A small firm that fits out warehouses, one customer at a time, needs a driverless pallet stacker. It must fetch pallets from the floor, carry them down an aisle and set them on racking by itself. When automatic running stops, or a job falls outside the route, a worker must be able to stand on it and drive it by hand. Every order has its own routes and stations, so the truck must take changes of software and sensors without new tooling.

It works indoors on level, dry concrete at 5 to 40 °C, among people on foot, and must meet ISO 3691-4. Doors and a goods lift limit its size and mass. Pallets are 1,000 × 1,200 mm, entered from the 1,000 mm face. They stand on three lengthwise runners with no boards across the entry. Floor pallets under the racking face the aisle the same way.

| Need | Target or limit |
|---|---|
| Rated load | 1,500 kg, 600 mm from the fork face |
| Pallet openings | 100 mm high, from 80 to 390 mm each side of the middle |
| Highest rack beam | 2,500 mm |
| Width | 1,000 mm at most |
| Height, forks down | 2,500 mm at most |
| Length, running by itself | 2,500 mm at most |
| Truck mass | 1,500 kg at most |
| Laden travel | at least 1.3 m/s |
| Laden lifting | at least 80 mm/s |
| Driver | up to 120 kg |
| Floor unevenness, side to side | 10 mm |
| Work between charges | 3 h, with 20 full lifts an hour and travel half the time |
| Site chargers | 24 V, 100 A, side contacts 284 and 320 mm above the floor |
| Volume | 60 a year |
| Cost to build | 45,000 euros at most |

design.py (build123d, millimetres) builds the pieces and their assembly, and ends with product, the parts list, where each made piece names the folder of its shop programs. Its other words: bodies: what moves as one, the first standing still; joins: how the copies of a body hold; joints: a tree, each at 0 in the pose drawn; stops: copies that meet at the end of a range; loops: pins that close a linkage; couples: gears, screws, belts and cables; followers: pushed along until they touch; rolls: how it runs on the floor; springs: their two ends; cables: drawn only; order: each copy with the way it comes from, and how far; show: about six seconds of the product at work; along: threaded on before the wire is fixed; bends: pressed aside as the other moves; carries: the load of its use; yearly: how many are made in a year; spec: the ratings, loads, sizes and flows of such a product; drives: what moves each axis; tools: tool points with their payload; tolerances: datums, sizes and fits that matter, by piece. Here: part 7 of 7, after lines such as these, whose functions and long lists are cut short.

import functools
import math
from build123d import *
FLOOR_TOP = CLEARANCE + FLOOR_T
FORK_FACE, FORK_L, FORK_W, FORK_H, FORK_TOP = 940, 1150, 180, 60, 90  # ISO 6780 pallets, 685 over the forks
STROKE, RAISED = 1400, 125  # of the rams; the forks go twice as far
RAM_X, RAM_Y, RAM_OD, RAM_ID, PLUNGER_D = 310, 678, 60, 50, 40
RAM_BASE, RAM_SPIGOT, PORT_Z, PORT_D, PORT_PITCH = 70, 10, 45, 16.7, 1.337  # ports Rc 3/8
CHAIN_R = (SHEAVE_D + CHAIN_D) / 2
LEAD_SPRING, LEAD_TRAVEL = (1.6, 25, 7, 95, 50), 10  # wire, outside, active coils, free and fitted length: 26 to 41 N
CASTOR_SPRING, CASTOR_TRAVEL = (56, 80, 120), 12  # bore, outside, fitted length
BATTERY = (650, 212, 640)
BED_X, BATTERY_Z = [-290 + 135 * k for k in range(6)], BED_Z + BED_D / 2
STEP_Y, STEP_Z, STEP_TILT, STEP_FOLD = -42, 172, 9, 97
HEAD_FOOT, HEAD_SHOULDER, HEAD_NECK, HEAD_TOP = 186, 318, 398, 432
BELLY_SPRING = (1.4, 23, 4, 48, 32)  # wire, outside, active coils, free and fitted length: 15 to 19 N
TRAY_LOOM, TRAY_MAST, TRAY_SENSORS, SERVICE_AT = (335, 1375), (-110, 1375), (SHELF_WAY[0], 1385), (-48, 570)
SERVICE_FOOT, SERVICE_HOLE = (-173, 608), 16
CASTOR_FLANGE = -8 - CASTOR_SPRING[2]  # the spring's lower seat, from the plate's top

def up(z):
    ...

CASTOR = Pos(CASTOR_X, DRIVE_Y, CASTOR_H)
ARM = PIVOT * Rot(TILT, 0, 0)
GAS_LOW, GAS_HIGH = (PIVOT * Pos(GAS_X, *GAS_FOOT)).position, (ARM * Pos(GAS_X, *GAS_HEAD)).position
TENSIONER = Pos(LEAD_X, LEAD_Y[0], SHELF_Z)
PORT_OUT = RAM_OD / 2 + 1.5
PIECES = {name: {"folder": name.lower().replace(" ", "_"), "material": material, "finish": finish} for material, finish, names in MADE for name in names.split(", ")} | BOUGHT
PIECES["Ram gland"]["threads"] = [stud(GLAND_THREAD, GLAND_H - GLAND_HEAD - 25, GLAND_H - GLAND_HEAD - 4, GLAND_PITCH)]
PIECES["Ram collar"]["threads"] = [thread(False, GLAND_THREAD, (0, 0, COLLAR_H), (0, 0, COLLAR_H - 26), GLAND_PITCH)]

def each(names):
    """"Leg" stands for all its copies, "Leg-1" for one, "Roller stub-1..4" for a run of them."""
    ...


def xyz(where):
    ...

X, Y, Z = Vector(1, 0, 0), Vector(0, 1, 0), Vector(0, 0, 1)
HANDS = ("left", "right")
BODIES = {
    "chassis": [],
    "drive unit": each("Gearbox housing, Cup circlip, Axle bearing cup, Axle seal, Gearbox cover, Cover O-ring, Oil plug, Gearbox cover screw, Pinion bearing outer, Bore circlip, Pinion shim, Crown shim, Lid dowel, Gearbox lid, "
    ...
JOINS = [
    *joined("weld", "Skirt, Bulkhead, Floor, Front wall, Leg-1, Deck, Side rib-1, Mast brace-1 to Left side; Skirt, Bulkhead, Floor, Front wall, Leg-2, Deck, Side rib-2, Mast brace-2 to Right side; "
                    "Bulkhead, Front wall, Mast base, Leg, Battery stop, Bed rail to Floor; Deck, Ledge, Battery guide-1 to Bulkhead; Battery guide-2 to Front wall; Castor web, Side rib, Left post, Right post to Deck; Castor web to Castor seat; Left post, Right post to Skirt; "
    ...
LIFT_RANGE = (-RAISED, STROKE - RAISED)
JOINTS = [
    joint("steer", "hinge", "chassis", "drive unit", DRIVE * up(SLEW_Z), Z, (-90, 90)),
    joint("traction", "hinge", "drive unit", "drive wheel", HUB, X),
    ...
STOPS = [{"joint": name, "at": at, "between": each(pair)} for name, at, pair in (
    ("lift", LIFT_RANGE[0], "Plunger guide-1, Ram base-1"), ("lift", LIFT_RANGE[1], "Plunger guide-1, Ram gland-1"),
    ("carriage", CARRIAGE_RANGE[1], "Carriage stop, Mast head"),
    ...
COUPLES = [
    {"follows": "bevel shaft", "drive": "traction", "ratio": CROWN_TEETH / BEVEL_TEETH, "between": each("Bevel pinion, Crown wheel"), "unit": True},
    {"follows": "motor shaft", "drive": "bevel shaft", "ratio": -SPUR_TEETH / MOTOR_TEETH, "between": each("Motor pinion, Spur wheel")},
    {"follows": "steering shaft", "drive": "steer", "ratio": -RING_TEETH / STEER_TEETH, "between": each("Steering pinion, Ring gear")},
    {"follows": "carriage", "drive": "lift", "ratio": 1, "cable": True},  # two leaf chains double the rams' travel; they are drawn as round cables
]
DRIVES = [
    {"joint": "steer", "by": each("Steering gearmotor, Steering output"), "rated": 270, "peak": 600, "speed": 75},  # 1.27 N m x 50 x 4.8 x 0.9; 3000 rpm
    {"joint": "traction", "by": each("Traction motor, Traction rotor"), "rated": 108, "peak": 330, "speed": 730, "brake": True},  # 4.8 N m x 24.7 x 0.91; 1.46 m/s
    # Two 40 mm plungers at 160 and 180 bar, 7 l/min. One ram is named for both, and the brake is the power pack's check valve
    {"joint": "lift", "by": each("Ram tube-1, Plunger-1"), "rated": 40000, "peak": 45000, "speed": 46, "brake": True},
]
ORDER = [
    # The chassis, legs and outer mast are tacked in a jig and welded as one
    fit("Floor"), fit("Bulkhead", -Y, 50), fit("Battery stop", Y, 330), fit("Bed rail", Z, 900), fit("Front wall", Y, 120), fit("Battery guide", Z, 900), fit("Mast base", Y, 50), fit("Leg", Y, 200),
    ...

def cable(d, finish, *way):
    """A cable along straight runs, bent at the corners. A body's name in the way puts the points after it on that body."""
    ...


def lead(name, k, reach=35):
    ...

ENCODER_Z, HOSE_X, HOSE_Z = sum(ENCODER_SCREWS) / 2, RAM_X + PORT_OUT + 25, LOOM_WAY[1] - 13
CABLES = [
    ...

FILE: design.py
    # The pale lead from the computer to the battery's monitor hangs in the open
    cable(7, "#e2dcbc rubber", *lead("Computer", 0, 30), (-283, 537, 1290), (*SERVICE_AT, 1290), (*SERVICE_AT, 1165), (-111, 615, 1110), (-65, 619, 1015), (-140, 617, 950), (*SERVICE_FOOT, 900),
          (*SERVICE_FOOT, BATTERY_Z + BATTERY[2])),
]


def lifted(stroke):
    """The rams' travel, and the sheaves' turn under the chains."""
    return {"lift": stroke} | {f"{hand} sheave": round(math.degrees(stroke / CHAIN_R)) for hand in HANDS}


product = {
    "name": "Laser-guided stand-on pallet stacker",
    "yearly": 60,
    "pieces": PIECES,
    "bodies": BODIES,
    "joins": JOINS,
    "joints": JOINTS,
    "stops": STOPS,
    # Dowel holes are drilled small in each piece, then reamed through both with the bare pieces screwed together; the deck's after welding
    "tolerances": {"together": [["Deck", "Drive plate"], ["Gearbox housing", "Gearbox lid"], ["Gearbox lid", "Ring gear"]]},
    "loops": [{"between": ["gas tube", "tiller arm"], "at": xyz(GAS_HIGH), "axis": xyz(X)}],
    "couples": COUPLES,
    "followers": [{"joint": f"{hand} detent", "between": [f"Detent ball-{k}", f"Platform cheek-{k}"], "toward": -1} for k, hand in enumerate(HANDS, 1)]
                 + [{"joint": "guard latch", "between": ["Guard latch pin-1", "Guard quadrant-1"], "toward": -1}],
    "springs": [{"copy": "Belly spring-1", "from": ["tiller arm", xyz(ARM * up(HEAD_TOP))], "to": ["belly button", xyz(ARM * up(HEAD_TOP + BELLY_SPRING[4]))]},
                {"copy": "Lead spring-1", "from": ["chassis", xyz(TENSIONER)], "to": ["lead tensioner", xyz(TENSIONER * up(-LEAD_SPRING[4]))]},
                {"copy": "Castor spring-1", "from": ["chassis", xyz(CASTOR * up(CASTOR_FLANGE + CASTOR_SPRING[2]))], "to": ["castor slider", xyz(CASTOR * up(CASTOR_FLANGE))]}],
    "bends": [[buffer, "Platform heel-1"] for buffer in each("Platform buffer")],
    "drives": DRIVES,
    "tools": [{"on": "Fork-1", "at": [0, FORK_FACE + 600, 2 * RAISED + FORK_TOP], "payload_kg": 1500}],
    "rolls": {"along": xyz(Y), "driven_by": "traction",
              "wheels": [["traction", "Drive wheel-1"], ["castor wheel", "Castor wheel-1"], *[[f"load roller {k}", f"Load roller-{k}"] for k in range(1, 5)]]},
    # Rails: 24 V from the battery through its 350 A plug, the 300 A fuse and the 400 A main contactor, on 50 mm2, to the traction controller (250 A peak) and the pump's start contactor (160 A),
    #   and on through the 60 A fuse to the steering controller (50 A peak). The traction controller switches the pump, and holds itself to 90 A while that runs: the sum stays within 300 A.
    #   24 V 13 A from the 20 A fuse to the converter, and through the key switch to the controllers' logic and the converter's enable input. 5 V 0.5 A from the traction controller to the tiller and the motor encoder.
    #   24 V 8 A (185 of the converter's 300 W), isolated, on 2.5 mm2 to the distribution block, whose fuses feed: interface board 5 A, computer with screen 3 A, lidar 3 A, safety controller with its switches and encoders 2 A,
    #   radio switch, scanner and four cameras 1 A each. Charging, 24 V 100 A, on 25 mm2: side plate, charge contactor, 125 A fuse, battery. The frame carries no current.
    # Traction controller: motor on three 16 mm2 phases; motor encoder; throttle, belly switch, rockers, horn button and tiller switch on the tiller's lead; the key's position; guard switch; pump contactor's coil; gauge;
    #   horn, which the driver's button sounds at any time, and the computer in automatic. With the key on manual it brakes unless the tiller switch sees the cheek, between upright and right down. Raised guard arms stop the lift at 1.8 m.
    # Steering controller: servo on a four-core cable, its encoder and the tiller sensor on a lead each. Both controllers, the inner mast's encoder, the safety controller and the interface board share the computer's CAN bus.
    #   If the forks' height is not twice the inner mast's, the chains are slack, and lowering stops.
    # Safety relay, a configurable controller: reads both stop buttons, the key, the platform and fold switches, the scanner, four cameras, and the forks' height, the speed and the steering angle, each on two channels.
    #   Its contacts lie in the main contactor's coil, in the lowering valve's lead and in the brake's lead, and a fourth tells the traction controller: a stop cuts all three drives, and the brake falls in.
    #   The reset button arms it after power-on and after a stop button; a field that is clear again for 2 s lets the truck go on by itself.
    #   Platform: manual driving needs the fold switch or the platform switch on, automatic the fold switch; both on is a fault, and a lost lead reads off.
    #   Forks first: with the forks 200 mm up or more, the scanner guards the way under them. Lower, the carriage hides the scanner: its field is switched off, the camera under the shelf guards the way over
    #   the carriage, its field cut round the pallet, and the speed is held to 0.3 m/s. Platform first, the camera under the lidar guards the way.
    #   Turns: the cameras under the cabinet guard the flanks, and beyond 20 degrees of steering the speed is held to 0.3 m/s.
    #   Height: with the forks above 500 mm the speed is held to 0.3 m/s, by hand and in automatic.
    # Interface board: switches the lamp, the lowering valve and the charge contactor. Radio switch: Ethernet to lidar, rear camera and computer, and a coaxial lead to the antenna.
    # Each black or grey lead has all the cores that its unit needs. Leads are tied to the frame every 200 mm; the ties are not drawn
    "cables": CABLES,
    "order": ORDER,
    "show": [
        {"light": True, "seconds": 0.3},
        {"move": {**lifted(LIFT_RANGE[0]), "platform": STEP_FOLD}, "seconds": 0.8},
        {"move": {"traction": -300}, "seconds": 1.2},
        {"move": lifted(900), "seconds": 2},
        {"move": {"traction": 0}, "seconds": 1},
        {"move": {"steer": 60, "tiller swing": 45}, "seconds": 0.7},
        {"move": {"steer": 0, "tiller swing": 0, **lifted(0)}, "seconds": 1},
    ],
    "carries": [{"on": each("Fork"), "newtons": 14700}, {"on": each("Mat"), "newtons": 1200}],
    "spec": {"grams": 1250000, "volts": 24, "loads": [{"in": "Ram tube-1", "bar": 180}],
             "flows": [{"of": "oil", "bar": 180, "bore": 7, "in": xyz((HOSE_X, RAM_Y, FLOOR_TOP + PORT_Z + 24)), "out": xyz((RAM_X - PORT_OUT - 28, RAM_Y, FLOOR_TOP + PORT_Z))}]},
}
